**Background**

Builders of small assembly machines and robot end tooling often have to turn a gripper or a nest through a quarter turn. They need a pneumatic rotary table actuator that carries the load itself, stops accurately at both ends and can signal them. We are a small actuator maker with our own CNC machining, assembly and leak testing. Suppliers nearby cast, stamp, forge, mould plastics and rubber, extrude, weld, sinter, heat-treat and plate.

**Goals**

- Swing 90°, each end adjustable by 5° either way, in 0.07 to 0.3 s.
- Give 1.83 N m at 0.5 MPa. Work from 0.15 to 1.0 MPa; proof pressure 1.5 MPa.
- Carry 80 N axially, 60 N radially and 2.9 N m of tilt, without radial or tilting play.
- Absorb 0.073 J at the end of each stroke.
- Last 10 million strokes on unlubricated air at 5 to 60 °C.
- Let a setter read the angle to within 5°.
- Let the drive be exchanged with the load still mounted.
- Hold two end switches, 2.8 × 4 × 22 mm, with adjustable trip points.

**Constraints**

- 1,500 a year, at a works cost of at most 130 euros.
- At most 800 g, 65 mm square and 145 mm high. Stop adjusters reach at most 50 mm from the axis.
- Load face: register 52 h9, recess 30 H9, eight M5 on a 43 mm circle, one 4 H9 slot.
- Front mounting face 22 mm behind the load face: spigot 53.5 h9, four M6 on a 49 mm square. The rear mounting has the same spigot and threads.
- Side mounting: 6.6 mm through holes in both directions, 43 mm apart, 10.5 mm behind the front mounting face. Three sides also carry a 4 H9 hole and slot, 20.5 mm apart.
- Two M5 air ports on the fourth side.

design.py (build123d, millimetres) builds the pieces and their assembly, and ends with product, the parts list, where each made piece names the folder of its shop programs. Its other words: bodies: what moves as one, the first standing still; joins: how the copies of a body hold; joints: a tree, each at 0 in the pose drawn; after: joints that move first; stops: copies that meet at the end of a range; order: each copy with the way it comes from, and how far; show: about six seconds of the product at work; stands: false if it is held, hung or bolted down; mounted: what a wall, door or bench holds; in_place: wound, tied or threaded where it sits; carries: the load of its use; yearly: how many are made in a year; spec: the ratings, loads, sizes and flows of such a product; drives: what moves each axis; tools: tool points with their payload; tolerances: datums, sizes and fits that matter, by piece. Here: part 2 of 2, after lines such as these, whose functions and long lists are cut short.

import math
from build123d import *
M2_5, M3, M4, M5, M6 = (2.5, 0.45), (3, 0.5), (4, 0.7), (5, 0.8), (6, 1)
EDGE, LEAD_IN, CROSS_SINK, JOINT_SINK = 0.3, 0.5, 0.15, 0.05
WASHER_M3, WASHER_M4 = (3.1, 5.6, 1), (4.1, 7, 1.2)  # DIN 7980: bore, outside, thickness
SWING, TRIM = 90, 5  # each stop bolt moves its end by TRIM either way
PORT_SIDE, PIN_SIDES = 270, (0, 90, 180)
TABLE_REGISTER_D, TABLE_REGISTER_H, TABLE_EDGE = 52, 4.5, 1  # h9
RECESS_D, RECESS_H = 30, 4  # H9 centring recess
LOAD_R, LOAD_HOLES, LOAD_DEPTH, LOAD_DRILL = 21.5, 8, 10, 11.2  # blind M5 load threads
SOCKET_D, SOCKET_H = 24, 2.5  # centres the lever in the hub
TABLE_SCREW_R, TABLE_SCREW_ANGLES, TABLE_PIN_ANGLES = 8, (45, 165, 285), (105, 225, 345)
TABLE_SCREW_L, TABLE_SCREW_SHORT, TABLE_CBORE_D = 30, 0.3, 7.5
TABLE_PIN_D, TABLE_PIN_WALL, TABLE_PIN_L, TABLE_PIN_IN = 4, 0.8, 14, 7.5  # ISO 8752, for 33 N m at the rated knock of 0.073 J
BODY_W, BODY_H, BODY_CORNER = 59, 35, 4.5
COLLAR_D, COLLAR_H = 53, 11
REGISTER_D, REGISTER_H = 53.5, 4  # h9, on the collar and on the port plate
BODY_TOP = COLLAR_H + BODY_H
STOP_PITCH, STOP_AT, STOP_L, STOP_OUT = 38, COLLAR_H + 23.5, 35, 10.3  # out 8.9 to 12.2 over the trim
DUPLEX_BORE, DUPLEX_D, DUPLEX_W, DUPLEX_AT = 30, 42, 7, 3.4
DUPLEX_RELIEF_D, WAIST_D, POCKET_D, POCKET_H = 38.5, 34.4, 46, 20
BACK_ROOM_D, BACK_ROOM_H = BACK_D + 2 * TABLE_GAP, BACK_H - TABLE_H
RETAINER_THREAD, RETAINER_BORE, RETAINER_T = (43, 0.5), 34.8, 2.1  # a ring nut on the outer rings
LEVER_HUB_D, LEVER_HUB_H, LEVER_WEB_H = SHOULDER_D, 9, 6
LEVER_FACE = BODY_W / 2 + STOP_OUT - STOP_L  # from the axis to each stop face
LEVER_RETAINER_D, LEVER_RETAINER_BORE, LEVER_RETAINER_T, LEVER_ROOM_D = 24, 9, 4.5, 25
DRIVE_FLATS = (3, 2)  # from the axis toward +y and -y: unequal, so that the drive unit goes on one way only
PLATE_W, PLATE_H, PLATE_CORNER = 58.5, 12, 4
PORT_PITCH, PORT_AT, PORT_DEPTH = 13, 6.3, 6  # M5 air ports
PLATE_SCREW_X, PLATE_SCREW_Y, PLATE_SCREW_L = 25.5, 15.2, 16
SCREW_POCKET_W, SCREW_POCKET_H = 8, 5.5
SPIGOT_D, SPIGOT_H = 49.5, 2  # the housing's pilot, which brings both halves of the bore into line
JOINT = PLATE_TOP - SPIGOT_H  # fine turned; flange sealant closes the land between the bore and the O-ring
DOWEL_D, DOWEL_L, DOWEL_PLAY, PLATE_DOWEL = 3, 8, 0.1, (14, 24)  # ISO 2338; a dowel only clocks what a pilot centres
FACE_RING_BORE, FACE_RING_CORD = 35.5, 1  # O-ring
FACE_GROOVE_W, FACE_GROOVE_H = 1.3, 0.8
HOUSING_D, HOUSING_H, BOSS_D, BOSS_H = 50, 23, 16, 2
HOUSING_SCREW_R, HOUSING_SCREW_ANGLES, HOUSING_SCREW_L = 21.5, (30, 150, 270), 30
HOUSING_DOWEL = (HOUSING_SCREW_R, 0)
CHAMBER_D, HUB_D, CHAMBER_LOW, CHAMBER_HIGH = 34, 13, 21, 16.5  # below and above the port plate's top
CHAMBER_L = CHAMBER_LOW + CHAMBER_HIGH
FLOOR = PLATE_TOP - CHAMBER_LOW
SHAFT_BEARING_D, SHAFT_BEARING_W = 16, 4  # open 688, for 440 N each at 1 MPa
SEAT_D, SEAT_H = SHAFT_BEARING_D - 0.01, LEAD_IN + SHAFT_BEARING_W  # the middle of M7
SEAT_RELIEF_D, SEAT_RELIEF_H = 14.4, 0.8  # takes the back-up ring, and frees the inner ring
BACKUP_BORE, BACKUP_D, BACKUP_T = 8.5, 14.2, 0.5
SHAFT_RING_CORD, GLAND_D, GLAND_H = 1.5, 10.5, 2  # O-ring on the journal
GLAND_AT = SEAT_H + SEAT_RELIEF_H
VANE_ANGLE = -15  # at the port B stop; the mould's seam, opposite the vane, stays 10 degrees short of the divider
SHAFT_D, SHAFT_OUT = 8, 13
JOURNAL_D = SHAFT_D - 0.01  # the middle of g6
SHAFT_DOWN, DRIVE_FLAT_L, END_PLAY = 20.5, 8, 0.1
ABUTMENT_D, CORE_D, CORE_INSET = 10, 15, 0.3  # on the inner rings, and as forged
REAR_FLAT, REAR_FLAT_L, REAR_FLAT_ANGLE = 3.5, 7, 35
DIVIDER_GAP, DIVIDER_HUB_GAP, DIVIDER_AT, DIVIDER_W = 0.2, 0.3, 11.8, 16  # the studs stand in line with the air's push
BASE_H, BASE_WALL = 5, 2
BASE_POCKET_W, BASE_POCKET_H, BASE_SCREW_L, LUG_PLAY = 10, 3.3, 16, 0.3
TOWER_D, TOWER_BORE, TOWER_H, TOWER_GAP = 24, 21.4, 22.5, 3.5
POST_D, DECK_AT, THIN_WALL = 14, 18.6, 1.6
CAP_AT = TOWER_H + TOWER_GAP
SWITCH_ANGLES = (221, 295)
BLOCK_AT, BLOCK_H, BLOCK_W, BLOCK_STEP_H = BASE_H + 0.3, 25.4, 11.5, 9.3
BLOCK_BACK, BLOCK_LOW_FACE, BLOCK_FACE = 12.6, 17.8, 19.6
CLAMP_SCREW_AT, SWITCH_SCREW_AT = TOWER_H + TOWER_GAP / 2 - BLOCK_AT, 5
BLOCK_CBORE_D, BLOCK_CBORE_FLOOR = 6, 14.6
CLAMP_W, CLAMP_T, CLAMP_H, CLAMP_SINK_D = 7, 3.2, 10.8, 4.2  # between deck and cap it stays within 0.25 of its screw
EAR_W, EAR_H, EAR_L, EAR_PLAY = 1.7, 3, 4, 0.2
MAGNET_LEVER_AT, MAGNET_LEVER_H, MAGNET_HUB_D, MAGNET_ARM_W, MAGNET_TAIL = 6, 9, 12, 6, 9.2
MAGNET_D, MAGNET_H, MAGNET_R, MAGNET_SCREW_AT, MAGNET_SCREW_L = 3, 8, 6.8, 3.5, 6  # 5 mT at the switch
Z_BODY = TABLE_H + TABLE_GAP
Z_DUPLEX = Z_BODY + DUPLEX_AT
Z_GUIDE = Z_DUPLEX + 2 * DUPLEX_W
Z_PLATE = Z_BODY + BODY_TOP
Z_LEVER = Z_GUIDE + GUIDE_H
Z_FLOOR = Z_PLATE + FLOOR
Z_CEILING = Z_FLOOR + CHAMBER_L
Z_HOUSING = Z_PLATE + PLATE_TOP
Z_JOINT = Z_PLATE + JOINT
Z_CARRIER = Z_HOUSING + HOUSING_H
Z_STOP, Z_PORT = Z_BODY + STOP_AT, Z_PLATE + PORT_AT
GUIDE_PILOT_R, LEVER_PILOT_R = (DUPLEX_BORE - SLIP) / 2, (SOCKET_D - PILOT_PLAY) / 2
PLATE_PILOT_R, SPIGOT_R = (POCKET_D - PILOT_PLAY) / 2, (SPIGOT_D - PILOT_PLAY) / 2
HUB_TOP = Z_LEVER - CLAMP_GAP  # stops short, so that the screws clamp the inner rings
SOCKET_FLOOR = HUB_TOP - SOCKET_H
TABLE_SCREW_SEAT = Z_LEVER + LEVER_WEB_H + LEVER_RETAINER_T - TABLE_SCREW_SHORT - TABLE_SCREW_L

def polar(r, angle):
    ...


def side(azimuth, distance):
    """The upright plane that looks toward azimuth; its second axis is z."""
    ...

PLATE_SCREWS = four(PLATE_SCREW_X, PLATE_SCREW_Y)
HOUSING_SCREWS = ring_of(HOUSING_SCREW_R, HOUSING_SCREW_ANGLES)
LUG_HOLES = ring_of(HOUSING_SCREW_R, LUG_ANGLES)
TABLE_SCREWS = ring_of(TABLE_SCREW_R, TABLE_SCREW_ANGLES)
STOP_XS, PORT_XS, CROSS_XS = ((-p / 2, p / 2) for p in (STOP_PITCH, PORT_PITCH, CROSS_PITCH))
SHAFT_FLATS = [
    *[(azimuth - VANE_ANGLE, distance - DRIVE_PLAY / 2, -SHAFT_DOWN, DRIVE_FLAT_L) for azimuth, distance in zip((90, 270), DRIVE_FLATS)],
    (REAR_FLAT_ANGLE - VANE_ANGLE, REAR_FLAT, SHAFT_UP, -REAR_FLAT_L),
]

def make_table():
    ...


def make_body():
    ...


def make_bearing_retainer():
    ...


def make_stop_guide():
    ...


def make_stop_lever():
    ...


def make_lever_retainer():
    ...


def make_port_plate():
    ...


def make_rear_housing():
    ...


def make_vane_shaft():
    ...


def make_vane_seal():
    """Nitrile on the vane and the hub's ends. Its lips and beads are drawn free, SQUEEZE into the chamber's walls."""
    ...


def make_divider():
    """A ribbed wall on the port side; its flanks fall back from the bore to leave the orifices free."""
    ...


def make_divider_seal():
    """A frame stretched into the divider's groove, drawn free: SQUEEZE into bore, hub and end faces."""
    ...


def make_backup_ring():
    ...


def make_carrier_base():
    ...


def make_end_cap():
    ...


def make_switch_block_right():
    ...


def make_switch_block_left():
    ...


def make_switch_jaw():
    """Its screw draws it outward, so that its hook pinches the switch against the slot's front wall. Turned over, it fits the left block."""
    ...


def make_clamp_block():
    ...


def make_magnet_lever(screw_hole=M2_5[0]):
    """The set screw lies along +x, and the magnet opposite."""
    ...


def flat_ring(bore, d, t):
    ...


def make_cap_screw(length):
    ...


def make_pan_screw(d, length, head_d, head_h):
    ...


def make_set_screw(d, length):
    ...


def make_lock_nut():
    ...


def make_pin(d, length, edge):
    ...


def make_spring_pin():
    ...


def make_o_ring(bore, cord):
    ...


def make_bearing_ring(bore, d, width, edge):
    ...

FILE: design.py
if __name__ == "__main__":
    flip = Rot(180, 0, 0)
    duplex_inner, duplex_outer = make_bearing_ring(DUPLEX_BORE, 34, DUPLEX_W, EDGE), make_bearing_ring(38, DUPLEX_D, DUPLEX_W, EDGE)
    shaft_inner, shaft_outer = make_bearing_ring(SHAFT_D, 10.4, SHAFT_BEARING_W, 0.2), make_bearing_ring(13.8, SHAFT_BEARING_D, SHAFT_BEARING_W, 0.2)
    duplex_levels = (Z_DUPLEX, Z_DUPLEX + DUPLEX_W)
    shaft_bearing_levels = (Z_FLOOR - SEAT_H, Z_CEILING + LEAD_IN)
    gland = GLAND_AT + GLAND_H - SHAFT_RING_CORD / 2
    washer, small_washer, dowel = flat_ring(*WASHER_M4), flat_ring(*WASHER_M3), make_pin(DOWEL_D, DOWEL_L, EDGE)
    table_screw, plate_screw, housing_screw = (make_cap_screw(n) for n in (TABLE_SCREW_L, PLATE_SCREW_L, HOUSING_SCREW_L))
    base_screw = make_pan_screw(M4[0], BASE_SCREW_L, 7, 2.6)
    clamp_screw, switch_screw = make_pan_screw(M3[0], 8, 5.6, 2.4), make_pan_screw(M3[0], 5, 5.6, 2.4)
    stop_bolt, lock_nut, jaw, table_pin = make_set_screw(M6[0], STOP_L), make_lock_nut(), make_switch_jaw(), make_spring_pin()
    shaft_ring, backup_ring, clamp_block = make_o_ring(SHAFT_D, SHAFT_RING_CORD), make_backup_ring(), make_clamp_block()
    plate_seats = [Pos(x, y, Z_PLATE + PLATE_H - SCREW_POCKET_H) for x, y in PLATE_SCREWS]
    housing_seats = [Pos(x, y, Z_CARRIER - SCREW_POCKET_H) for x, y in HOUSING_SCREWS]
    blocks = [Pos(0, 0, Z_CARRIER + BLOCK_AT) * Rot(0, 0, a) for a in SWITCH_ANGLES]
    magnet_lever = Pos(0, 0, Z_CARRIER + MAGNET_LEVER_AT) * Rot(0, 0, REAR_FLAT_ANGLE)

    def outward(azimuth, distance, across, z):
        return side(azimuth, distance).location * Pos(across, z)

    assembly = Compound(children=[
        Pos(0, 0, Z_BODY) * make_body(),  # Body-1
        Pos(0, 0, 0) * make_table(),  # Table-1
        *[Pos(0, 0, z) * duplex_inner for z in duplex_levels],  # Table bearing inner ring
        *[Pos(0, 0, z) * duplex_outer for z in duplex_levels],  # Table bearing outer ring
        Pos(0, 0, Z_DUPLEX - RETAINER_T) * make_bearing_retainer(),  # Bearing retainer-1
        Pos(0, 0, Z_GUIDE) * make_stop_guide(),  # Stop guide-1
        *[Pos(*polar(TABLE_SCREW_R, a), SOCKET_FLOOR - TABLE_PIN_IN) * Rot(0, 0, a) * table_pin for a in TABLE_PIN_ANGLES],  # Table pin
        Pos(0, 0, Z_LEVER) * make_stop_lever(),  # Stop lever-1
        Pos(0, 0, Z_LEVER + LEVER_WEB_H) * make_lever_retainer(),  # Lever retainer-1
        *[Pos(x, y, TABLE_SCREW_SEAT) * flip * table_screw for x, y in TABLE_SCREWS],  # Table screw
        *[outward(PORT_SIDE, BODY_W / 2 + STOP_OUT, x, Z_STOP) * stop_bolt for x in STOP_XS],  # Stop bolt
        *[outward(PORT_SIDE, BODY_W / 2, x, Z_STOP) * Rot(0, 0, 30) * lock_nut for x in STOP_XS],  # Lock nut
        Pos(0, 0, Z_PLATE) * make_port_plate(),  # Port plate-1
        *[Pos(x, y, z - DOWEL_L / 2) * dowel for x, y, z in ((*PLATE_DOWEL, Z_PLATE), (*HOUSING_DOWEL, Z_JOINT))],  # Dowel
        *[Pos(0, 0, z) * shaft_inner for z in shaft_bearing_levels],  # Shaft bearing inner ring
        *[Pos(0, 0, z) * shaft_outer for z in shaft_bearing_levels],  # Shaft bearing outer ring
        *[Pos(0, 0, z) * backup_ring for z in (Z_FLOOR - GLAND_AT, Z_CEILING + GLAND_AT - BACKUP_T)],  # Back-up ring
        *[Pos(0, 0, z) * shaft_ring for z in (Z_FLOOR - gland, Z_CEILING + gland)],  # Shaft O-ring
        Pos(0, 0, Z_FLOOR) * Rot(0, 0, VANE_ANGLE) * make_vane_shaft(),  # Vane shaft-1
        Pos(0, 0, Z_FLOOR) * Rot(0, 0, VANE_ANGLE) * make_vane_seal(),  # Vane seal-1
        Pos(0, 0, Z_FLOOR + CHAMBER_L / 2) * make_divider(),  # Divider-1
        Pos(0, 0, Z_FLOOR + CHAMBER_L / 2) * make_divider_seal(),  # Divider seal-1
        Pos(0, 0, Z_JOINT - FACE_GROOVE_H + FACE_RING_CORD / 2) * make_o_ring(FACE_RING_BORE, FACE_RING_CORD),  # Housing O-ring-1
        Pos(0, 0, Z_HOUSING) * make_rear_housing(),  # Rear housing-1
        *[seat * washer for seat in plate_seats + housing_seats],  # Spring washer
        *[seat * Pos(0, 0, WASHER_M4[2]) * plate_screw for seat in plate_seats],  # Plate screw
        *[seat * Pos(0, 0, WASHER_M4[2]) * housing_screw for seat in housing_seats],  # Housing screw
        magnet_lever * make_magnet_lever(),  # Magnet lever-1
        magnet_lever * Pos(-MAGNET_R, 0, MAGNET_LEVER_H - MAGNET_H) * make_pin(MAGNET_D, MAGNET_H, 0.15),  # Magnet-1
        magnet_lever * outward(0, REAR_FLAT + MAGNET_SCREW_L, 0, MAGNET_SCREW_AT) * make_set_screw(M2_5[0], MAGNET_SCREW_L),  # Magnet set screw-1
        Pos(0, 0, Z_CARRIER) * make_carrier_base(),  # Carrier base-1
        *[Pos(x, y, Z_CARRIER + BASE_H - BASE_POCKET_H) * base_screw for x, y in LUG_HOLES],  # Carrier screw
        Pos(0, 0, Z_CARRIER + CAP_AT) * make_end_cap(),  # End cap-1
        Pos(0, 0, Z_CARRIER + CAP_AT + THIN_WALL) * make_pan_screw(2.9, 9.5, 5.5, 2.4),  # Cap screw-1
        blocks[0] * make_switch_block_right(),  # Switch block right-1
        blocks[1] * make_switch_block_left(),  # Switch block left-1
        *[at * Pos(0, 0, CLAMP_SCREW_AT) * clamp_block for at in blocks],  # Clamp block
        *[at * outward(0, BLOCK_CBORE_FLOOR, 0, CLAMP_SCREW_AT) * small_washer for at in blocks],  # Clamp washer
        *[at * outward(0, BLOCK_CBORE_FLOOR + WASHER_M3[2], 0, CLAMP_SCREW_AT) * Rot(0, 0, 45) * clamp_screw for at in blocks],  # Clamp screw
        *[at * Pos(0, 0, SWITCH_SCREW_AT) * Rot(over, 0, 0) * jaw for at, over in zip(blocks, (0, 180))],  # Switch jaw
        *[at * outward(0, BLOCK_LOW_FACE, 0, SWITCH_SCREW_AT) * switch_screw for at in blocks],  # Switch screw
    ])


def copies(name, count, first=1):
    return [f"{name}-{n}" for n in range(first, first + count)]


def put(names, way, travel):
    return {"put": [names] if isinstance(names, str) else names, "from": list(way), "travel": travel}


def thread(male, size, start, end):
    return {"male": male, "d": size[0], "pitch": size[1], "from": start, "to": end}


def out_of(azimuth):
    return [*polar(1, azimuth), 0]


def turns(travel):
    """Whole turns, in degrees, that take an M6 thread past travel."""
    return 360 * math.ceil(travel / M6[1])


def stop_turn(trim):
    """How far a stop bolt is unscrewed, in degrees, to lengthen the swing by trim; the lever lands on its tip's edge."""
    edge, angle = STOP_PITCH / 2 + math.copysign(0.4 * M6[0], trim), math.radians(trim)
    return round(((LEVER_FACE + edge * math.sin(angle)) / math.cos(angle) - LEVER_FACE) / M6[1] * 360)


def stop_joints(port, n):
    """A stop bolt, which turns once its nut is slackened, and the nut, which locks it against the body."""
    screw = {"type": "screw", "at": [STOP_XS[n - 1], -BODY_W / 2, Z_STOP], "axis": [0, -1, 0], "pitch": M6[1], "comes_out": True}
    return [
        {"name": f"stop {port}", "on": "frame", "moves": f"stop {port}", **screw, "range": [stop_turn(-TRIM), turns(STOP_L + 2)],
         "after": {f"nut {port}": turns(1.5), "table": SWING / 2}, "holds_by": [f"Lock nut-{n}", "Body-1"]},
        {"name": f"nut {port}", "on": f"stop {port}", "moves": f"nut {port}", **screw, "range": [0, turns(STOP_OUT)], "holds_by": [f"Lock nut-{n}", "Body-1"]},
    ]


def seat_tolerances(z, way):
    """A shaft bearing's seat, its floor, and the O-ring's gland, from a chamber's end face at z."""
    return [
        {"at": [SEAT_D / 2, 0, z + way * (SEAT_H - 2)], "size": "JS7", "position": 0.02, "ra": 0.8},
        {"at": [(SEAT_D + SEAT_RELIEF_D) / 4, 0, z + way * SEAT_H], "place": STACK},
        {"at": [GLAND_D / 2, 0, z + way * (GLAND_AT + GLAND_H / 2)], "size": "H9", "ra": 0.8},
    ]


def block_body(hand, n):
    return [f"Switch block {hand}-1", *[f"{name}-{n}" for name in ("Clamp block", "Clamp washer", "Clamp screw", "Switch jaw", "Switch screw")]]


def block_joint(hand, reach):
    """With its clamp screw slackened, a switch block slides round the tower until it meets the other."""
    return {"name": f"{hand} block", "type": "hinge", "on": "frame", "moves": f"{hand} block", "at": [0, 0, Z_CARRIER + TOWER_H], "axis": [0, 0, 1],
            "range": reach, "holds_by": [f"Switch block {hand}-1", "Carrier base-1"]}


BLOCKS_APART = SWITCH_ANGLES[1] - SWITCH_ANGLES[0]
BLOCK_SPAN = round(2 * math.degrees(math.atan2(CLAMP_W / 2 + EAR_PLAY + EAR_W, BLOCK_BACK - EAR_L)))  # ear to ear
BLOCK_NEAR, BLOCK_FAR = BLOCKS_APART - BLOCK_SPAN, 360 - BLOCKS_APART - BLOCK_SPAN
UP, DOWN = (0, 0, 1), (0, 0, -1)
STACK = 0.03  # on each length that sets the rotor's end play or its seals' squeeze
DRIVE_BAND = 0.015  # on each drive flat and each side of its hole, from the piece's axis
ALUMINIUM, RESIN = "aluminium 6061-T6", "PBT-GF30"
CLEAR_ANODISED, GREY_ANODISED, GREY = "#d6d7d4 anodised aluminium", "#a3a39f anodised aluminium", "#9b9d96 plastic"
TABLE_BEARINGS = [[f"Table bearing outer ring-{n}", f"Table bearing inner ring-{n}"] for n in (1, 2)]
SHAFT_BEARINGS = [[f"Shaft bearing outer ring-{n}", f"Shaft bearing inner ring-{n}"] for n in (1, 2)]
TABLE_BEARING = f"angular contact ball bearing 71806, {DUPLEX_BORE}x{DUPLEX_D}x{DUPLEX_W}, 25 degrees, matched pair DB with light preload"
SHAFT_BEARING = f"open ball bearing 688, {SHAFT_D}x{SHAFT_BEARING_D}x{SHAFT_BEARING_W}"

# Supply: air at 0.15 to 1.0 MPa from the machine's valve, through port A (+x) and port B (-x), each into its own
# side of the vane. Port A turns the table from 0 to 90. There is no board and no cable: the two end switches
# (D-M9BV, with the lead at right angles) are sold apart, are clamped in the blocks' slots, and are tripped by the magnet.
product = {
    "name": "Pneumatic vane rotary table actuator, size 20, 90 degrees, with switch carrier",
    "yearly": 1500,
    "pieces": {
        "Body": {"folder": "body", "material": ALUMINIUM, "finish": CLEAR_ANODISED,
                 "threads": [*[thread(False, M6, [x, -BODY_W / 2, STOP_AT], [x, -POCKET_D / 3, STOP_AT]) for x in STOP_XS],
                             thread(False, RETAINER_THREAD, [0, 0, BACK_ROOM_H], [0, 0, DUPLEX_AT])]},
        "Table": {"folder": "table", "material": ALUMINIUM, "finish": CLEAR_ANODISED},
        "Bearing retainer": {"folder": "bearing_retainer", "material": ALUMINIUM, "finish": CLEAR_ANODISED,
                             "threads": [thread(True, RETAINER_THREAD, [0, 0, 0], [0, 0, RETAINER_T])]},
        "Stop guide": {"folder": "stop_guide", "material": "stainless steel 420", "finish": "stainless steel"},
        "Stop lever": {"folder": "stop_lever", "material": "steel C45", "finish": "nickel"},
        "Lever retainer": {"folder": "lever_retainer", "material": "free-cutting steel 11SMnPb30", "finish": "zinc steel"},
        "Port plate": {"folder": "port_plate", "material": ALUMINIUM, "finish": GREY_ANODISED},
        "Rear housing": {"folder": "rear_housing", "material": ALUMINIUM, "finish": CLEAR_ANODISED},
        "Vane shaft": {"folder": "vane_shaft", "material": "steel C45", "finish": "steel"},
        "Vane seal": {"folder": "vane_seal", "material": "rubber NBR", "finish": "black rubber"},
        "Divider": {"folder": "divider", "material": RESIN, "finish": "#e6e0cc plastic"},
        "Divider seal": {"folder": "divider_seal", "material": "rubber NBR", "finish": "black rubber"},
        "Back-up ring": {"folder": "backup_ring", "material": "stainless steel 304", "finish": "stainless steel"},
        "Carrier base": {"folder": "carrier_base", "material": RESIN, "finish": GREY},
        "End cap": {"folder": "end_cap", "material": RESIN, "finish": GREY},
        "Magnet lever": {"folder": "magnet_lever", "material": RESIN, "finish": "black plastic"},
        "Switch block right": {"folder": "switch_block_right", "material": RESIN, "finish": GREY},
        "Switch block left": {"folder": "switch_block_left", "material": RESIN, "finish": GREY},
        "Clamp block": {"folder": "clamp_block", "material": ALUMINIUM, "finish": "aluminium"},
        "Switch jaw": {"folder": "switch_jaw", "material": ALUMINIUM, "finish": GREY_ANODISED},
        "Table bearing inner ring": {"bought": TABLE_BEARING, "material": "bearing steel 100Cr6", "finish": "steel", "grams": 10},
        "Table bearing outer ring": {"bought": TABLE_BEARING, "material": "bearing steel 100Cr6", "finish": "steel", "grams": 15},
        "Shaft bearing inner ring": {"bought": SHAFT_BEARING, "material": "bearing steel 100Cr6", "finish": "steel", "grams": 1.3},
        "Shaft bearing outer ring": {"bought": SHAFT_BEARING, "material": "bearing steel 100Cr6", "finish": "steel", "grams": 1.9},
        "Shaft O-ring": {"bought": f"ORING {SHAFT_D}x{SHAFT_RING_CORD}", "material": "rubber NBR"},
        "Housing O-ring": {"bought": f"ORING {FACE_RING_BORE}x{FACE_RING_CORD}", "material": "rubber NBR"},
        "Table pin": {"bought": f"slotted spring pin ISO 8752 {TABLE_PIN_D}x{TABLE_PIN_L}", "material": "spring steel", "finish": "blackened steel", "grams": 0.8},
        "Dowel": {"bought": f"ISO2338 {DOWEL_D}x{DOWEL_L}"},
        "Table screw": {"bought": f"ISO4762 M4x{TABLE_SCREW_L}"},  # 2.5 N m, with thread lock
        "Plate screw": {"bought": f"ISO4762 M4x{PLATE_SCREW_L}", "finish": "nickel"},
        "Housing screw": {"bought": f"ISO4762 M4x{HOUSING_SCREW_L}", "finish": "nickel"},
        "Spring washer": {"bought": "spring washer DIN 7980 M4", "material": "spring steel", "finish": "nickel", "grams": 0.2},
        "Stop bolt": {"bought": f"ISO4026 M6x{STOP_L}", "finish": "nickel"},
        "Lock nut": {"bought": "ISO4032 M6", "finish": "nickel"},
        "Magnet": {"bought": f"MAGNET {MAGNET_D}x{MAGNET_H}"},
        "Magnet set screw": {"bought": f"ISO4026 M2.5x{MAGNET_SCREW_L}", "finish": "stainless steel"},
        "Carrier screw": {"bought": f"pan head screw JIS B 1111 M4x{BASE_SCREW_L}", "material": "cold-heading steel C10C", "finish": "nickel", "grams": 2,
                          "threads": [thread(True, M4, [0, 0, 0], [0, 0, -BASE_SCREW_L])]},
        "Cap screw": {"bought": "TAPPING 2.9x9.5", "finish": "nickel"},
        "Clamp screw": {"bought": "ISO7045 M3x8", "finish": "nickel"},
        "Clamp washer": {"bought": "spring washer DIN 7980 M3", "material": "spring steel", "finish": "nickel", "grams": 0.1},
        "Switch screw": {"bought": "ISO7045 M3x5", "finish": "nickel"},  # 0.1 N m
    },
    "tolerances": {
        "Table": {"datums": [[0, LOAD_R - 4, 0], [DUPLEX_BORE / 2, 0, Z_DUPLEX + DUPLEX_W]], "features": [
            {"at": [RECESS_D / 2, 0, RECESS_H / 2], "size": "H9"},
            {"at": [TABLE_REGISTER_D / 2, 0, TABLE_REGISTER_H / 2], "size": "h9"},
            {"at": [DUPLEX_BORE / 2, 0, Z_DUPLEX + DUPLEX_W], "size": [-0.005, 0.01], "ra": 0.8},  # fine turned for a light press; the rings are clamped too
            {"at": [SOCKET_D / 2, 0, HUB_TOP - 1], "size": "JS7", "position": 0.02},
        ]},
        "Body": {"datums": [[0, BODY_W / 2 - 3, BODY_TOP], [DUPLEX_D / 2, 0, DUPLEX_AT + DUPLEX_W]], "features": [
            {"at": [DUPLEX_D / 2, 0, DUPLEX_AT + DUPLEX_W], "size": "JS6", "ra": 0.8},
            {"at": [REGISTER_D / 2, 0, COLLAR_H - REGISTER_H / 2], "size": "h9"},
            {"at": [POCKET_D / 2, 0, BODY_TOP - 2], "size": "JS7", "position": 0.02},
        ]},
        "Stop lever": {"datums": [[0, LEVER_HUB_D / 2 - 1, 0], [LEVER_PILOT_R, 0, -3]], "features": [
            {"at": [LEVER_PILOT_R, 0, -3], "size": "js7"},
            *[{"at": [0, y, LEVER_WEB_H / 2], "place": DRIVE_BAND} for y in (DRIVE_FLATS[0], -DRIVE_FLATS[1])],
        ]},
        "Port plate": {"datums": [[0, HOUSING_SCREW_R, JOINT], [0, CHAMBER_D / 2, PORT_AT]], "features": [
            {"at": [0, CHAMBER_D / 2, PORT_AT], "size": "H8", "ra": 0.4},
            {"at": [0, HOUSING_SCREW_R, JOINT], "place": STACK, "ra": 0.4},
            {"at": [0, DIVIDER_AT, FLOOR], "place": STACK, "ra": 0.4},
            {"at": [0, SPIGOT_D / 2, JOINT + 1], "size": "JS7", "position": 0.02},
            {"at": [0, PLATE_PILOT_R, -1], "size": "js7", "position": 0.02},
            {"at": [0, REGISTER_D / 2, PLATE_H + REGISTER_H / 2], "size": "h9"},
            *seat_tolerances(FLOOR, -1),
        ]},
        "Rear housing": {"datums": [[0, HOUSING_SCREW_R, -SPIGOT_H], [0, CHAMBER_D / 2, CHAMBER_HIGH / 2]], "features": [
            {"at": [0, CHAMBER_D / 2, CHAMBER_HIGH / 2], "size": "H8", "ra": 0.4},
            {"at": [0, HOUSING_SCREW_R, -SPIGOT_H], "place": STACK, "ra": 0.4},
            {"at": [0, DIVIDER_AT, CHAMBER_HIGH], "place": STACK, "ra": 0.4},
            {"at": [0, SPIGOT_R, -1], "size": "js7", "position": 0.025},
            {"at": [BOSS_D / 2, 0, HOUSING_H + BOSS_H / 2], "size": "h9"},
            *seat_tolerances(CHAMBER_HIGH, 1),
        ]},
        "Vane shaft": {"datums": [[ABUTMENT_D / 2 - 0.5, 0, END_PLAY - LEAD_IN], [JOURNAL_D / 2, 0, -SEAT_H]], "features": [
            *[{"at": [JOURNAL_D / 2, 0, z], "size": "js6", "ra": 0.4} for z in (-SEAT_H, CHAMBER_L + SEAT_H)],
            {"at": [ABUTMENT_D / 2 - 0.5, 0, CHAMBER_L + LEAD_IN - END_PLAY], "place": STACK},
            {"at": [-HUB_D / 2, 0, CHAMBER_L / 2], "size": "js9", "ra": 0.4},
            *[{"at": [*polar(distance, azimuth), tip + length / 2], "place": DRIVE_BAND} for azimuth, distance, tip, length in SHAFT_FLATS[:2]],
        ]},
    },
    "bodies": {
        "frame": ["Body-1"],
        "table": [
            "Table-1", *copies("Table bearing inner ring", 2), "Stop guide-1", *copies("Table pin", 3), "Stop lever-1", "Lever retainer-1", *copies("Table screw", 3),
            "Vane shaft-1", "Vane seal-1", *copies("Shaft bearing inner ring", 2), "Magnet lever-1", "Magnet-1", "Magnet set screw-1",
        ],
        "stop A": ["Stop bolt-1"], "nut A": ["Lock nut-1"], "stop B": ["Stop bolt-2"], "nut B": ["Lock nut-2"],
        "right block": block_body("right", 1), "left block": block_body("left", 2),
    },
    "joins": [
        ["Vane seal-1", "Vane shaft-1", "overmould"],
        *[[ring, "Table-1", "press"] for ring in copies("Table bearing inner ring", 2)],
        ["Shaft bearing outer ring-1", "Port plate-1", "press"],
        ["Shaft bearing outer ring-2", "Rear housing-1", "press"],
        *[[pin, host, "press"] for pin in copies("Table pin", 3) for host in ("Table-1", "Stop lever-1")],
        ["Dowel-1", "Body-1", "press"],  # the dowels are tapped in, m6 in H7, and shut in between blind holes
        ["Dowel-2", "Port plate-1", "press"],
        ["Magnet-1", "Magnet lever-1", "glue"],
    ],
    "joints": [  # one driven axis, set to 0 to 90 degrees as drawn; the others are settings made by hand
        {"name": "table", "type": "hinge", "on": "frame", "moves": "table", "at": [0, 0, Z_DUPLEX + DUPLEX_W], "axis": [0, 0, 1],
         "range": [-TRIM, SWING + TRIM], "after": {"stop A": stop_turn(TRIM), "stop B": stop_turn(TRIM)}},
        *stop_joints("A", 1),
        *stop_joints("B", 2),
        block_joint("right", [-BLOCK_FAR, BLOCK_NEAR]),
        block_joint("left", [-BLOCK_NEAR, BLOCK_FAR]),
    ],
    "stops": [  # with both bolts backed off; a turn of a bolt moves its end by about 3 degrees
        {"joint": "table", "at": -TRIM, "between": ["Stop lever-1", "Stop bolt-2"]},
        {"joint": "table", "at": SWING + TRIM, "between": ["Stop lever-1", "Stop bolt-1"]},
    ],
    "drives": [{"joint": "table", "by": ["Rear housing-1", "Vane shaft-1"], "rated": 1.83, "peak": 3.7, "speed": 1290, "brake": False}],  # the made vane motor, at 0.5 and 1 MPa
    "tools": [{"on": "Table-1", "at": [0, 0, RECESS_H], "payload_kg": 8}],  # rated as 80 N of thrust and 0.073 J at the stops
    "order": [
        {"put": ["Body-1"]},
        put(TABLE_BEARINGS[1], DOWN, 25),
        put(TABLE_BEARINGS[0], DOWN, 20),
        put("Bearing retainer-1", DOWN, 10),
        {"group": "table", "steps": [{"put": ["Table-1"]}, put(copies("Table pin", 3), UP, 12)]},
        put("@table", DOWN, 40),
        put("Stop guide-1", UP, 35),
        put("Stop lever-1", UP, 30),  # pressed onto its pins, with the table on the anvil
        put("Lever retainer-1", UP, 20),
        put(copies("Table screw", 3), DOWN, 50),
        put(copies("Stop bolt", 2), out_of(PORT_SIDE), 30),
        put(copies("Lock nut", 2), out_of(PORT_SIDE), 15),
        put("Dowel-1", UP, 10),
        {"group": "divider", "steps": [{"put": ["Divider-1"]}, {"put": ["Divider seal-1"], "in_place": "opened"}]},  # the seal is stretched on
        {"group": "vane", "steps": [{"put": ["Vane shaft-1"]}, {"put": ["Vane seal-1"], "in_place": "poured"}, put("@divider", out_of(PORT_SIDE), 15)]},  # the nitrile is pressed and cured on
        {"group": "housing", "steps": [{"put": ["Rear housing-1"]}, put("Shaft O-ring-2", DOWN, 30), put("Back-up ring-2", DOWN, 30), put(SHAFT_BEARINGS[1], DOWN, 30)]},
        {"group": "drive", "steps": [
            {"put": ["Port plate-1"]},
            put("Dowel-2", UP, 10),
            put("Shaft O-ring-1", UP, 30),
            put("Back-up ring-1", UP, 30),
            put(SHAFT_BEARINGS[0], UP, 30),
            put("Housing O-ring-1", UP, 10),
            put("@vane", UP, 45),  # greased; the sloped corners of lips and divider seal lead into each half of the bore
            put("@housing", UP, 45),  # onto a film of flange sealant
            put(copies("Spring washer", 3, 5), UP, 10),
            put(copies("Housing screw", 3), UP, 35),
        ]},
        put("@drive", UP, 30),
        put(copies("Spring washer", 4), UP, 35),
        put(copies("Plate screw", 4), UP, 50),
        {"group": "magnet", "steps": [{"put": ["Magnet lever-1"]}, put("Magnet-1", UP, 8)]},
        put("@magnet", UP, 15),
        put("Magnet set screw-1", out_of(REAR_FLAT_ANGLE), 10),
        put("Carrier base-1", UP, 25),
        put(copies("Carrier screw", 3), UP, 25),
        *[step for n, (hand, a) in enumerate(zip(("right", "left"), SWITCH_ANGLES), 1) for step in (
            {"group": f"{hand} block", "steps": [
                {"put": [f"Switch block {hand}-1"]},
                put(f"Switch jaw-{n}", out_of(a + 180), 8),
                put(f"Switch screw-{n}", out_of(a), 8),
                put(f"Clamp block-{n}", out_of(a + 180), 8),
                put(f"Clamp washer-{n}", out_of(a), 8),
                put(f"Clamp screw-{n}", out_of(a), 15),  # left two turns slack until the cap is on
            ]},
            put(f"@{hand} block", UP, 30),
        )],
        put("End cap-1", UP, 10),
        put("Cap screw-1", UP, 15),
    ],
    "show": [
        {"move": {"table": SWING}, "seconds": 1.5},
        {"move": {"table": 0}, "seconds": 1.5},
        {"move": {"table": SWING}, "seconds": 1},
        {"move": {"table": 0}, "seconds": 1},
        {"move": {"table": SWING}, "seconds": 0.5},
        {"move": {"table": 0}, "seconds": 0.5},
    ],
    "stands": False,
    "mounted": ["Body-1"],
    "carries": [{"on": ["Table-1"], "newtons": 80}],
    "spec": {
        "grams": 713,
        "celsius": [5, 60],
        "flows": [  # each port is open to its own side of the vane
            {"of": "air", "bar": 10, "in": [x, 1 - PLATE_W / 2, Z_PORT], "out": [*polar((CHAMBER_D + HUB_D) / 4, azimuth), Z_PORT], "bore": 2}
            for x, azimuth in zip(PORT_XS, (180, 315))
        ],
        "loads": [
            {"on": "Table-1", "newtons": 60, "way": [1, 0, 0], "at": [-TABLE_REGISTER_D / 2, 0, TABLE_REGISTER_H / 2]},
            {"on": "Table-1", "newtons": 120, "way": [0, 0, 1], "at": [0, LOAD_R + 3, 0]},  # 2.9 N m of tilt
            {"on": "Stop bolt-2", "newtons": 1760, "way": [0, -1, 0], "at": [STOP_XS[1], -LEVER_FACE, Z_STOP]},  # the knock of 0.073 J
            {"on": "Stop lever-1", "newtons": 1760, "way": [0, 1, 0], "at": [0, LEVER_ROOM_D / 2, Z_STOP]},  # its side force on the table's bearings
            {"joint": "table", "newton_metres": 4.5},  # stalled at 1 MPa
            {"in": "Rear housing-1", "bar": 15},  # proof pressure
            {"in": "Port plate-1", "bar": 15},
        ],
        "work": [{"drive": "table", "by": "fluid", "out": "table", "travel": SWING + 2 * TRIM, "newtons": 1830, "rated": 2250}],  # N mm at 0.5 MPa
        "mates": [["Port plate-1", "M5"], ["Table-1", "PCD 43"]],
    },
}
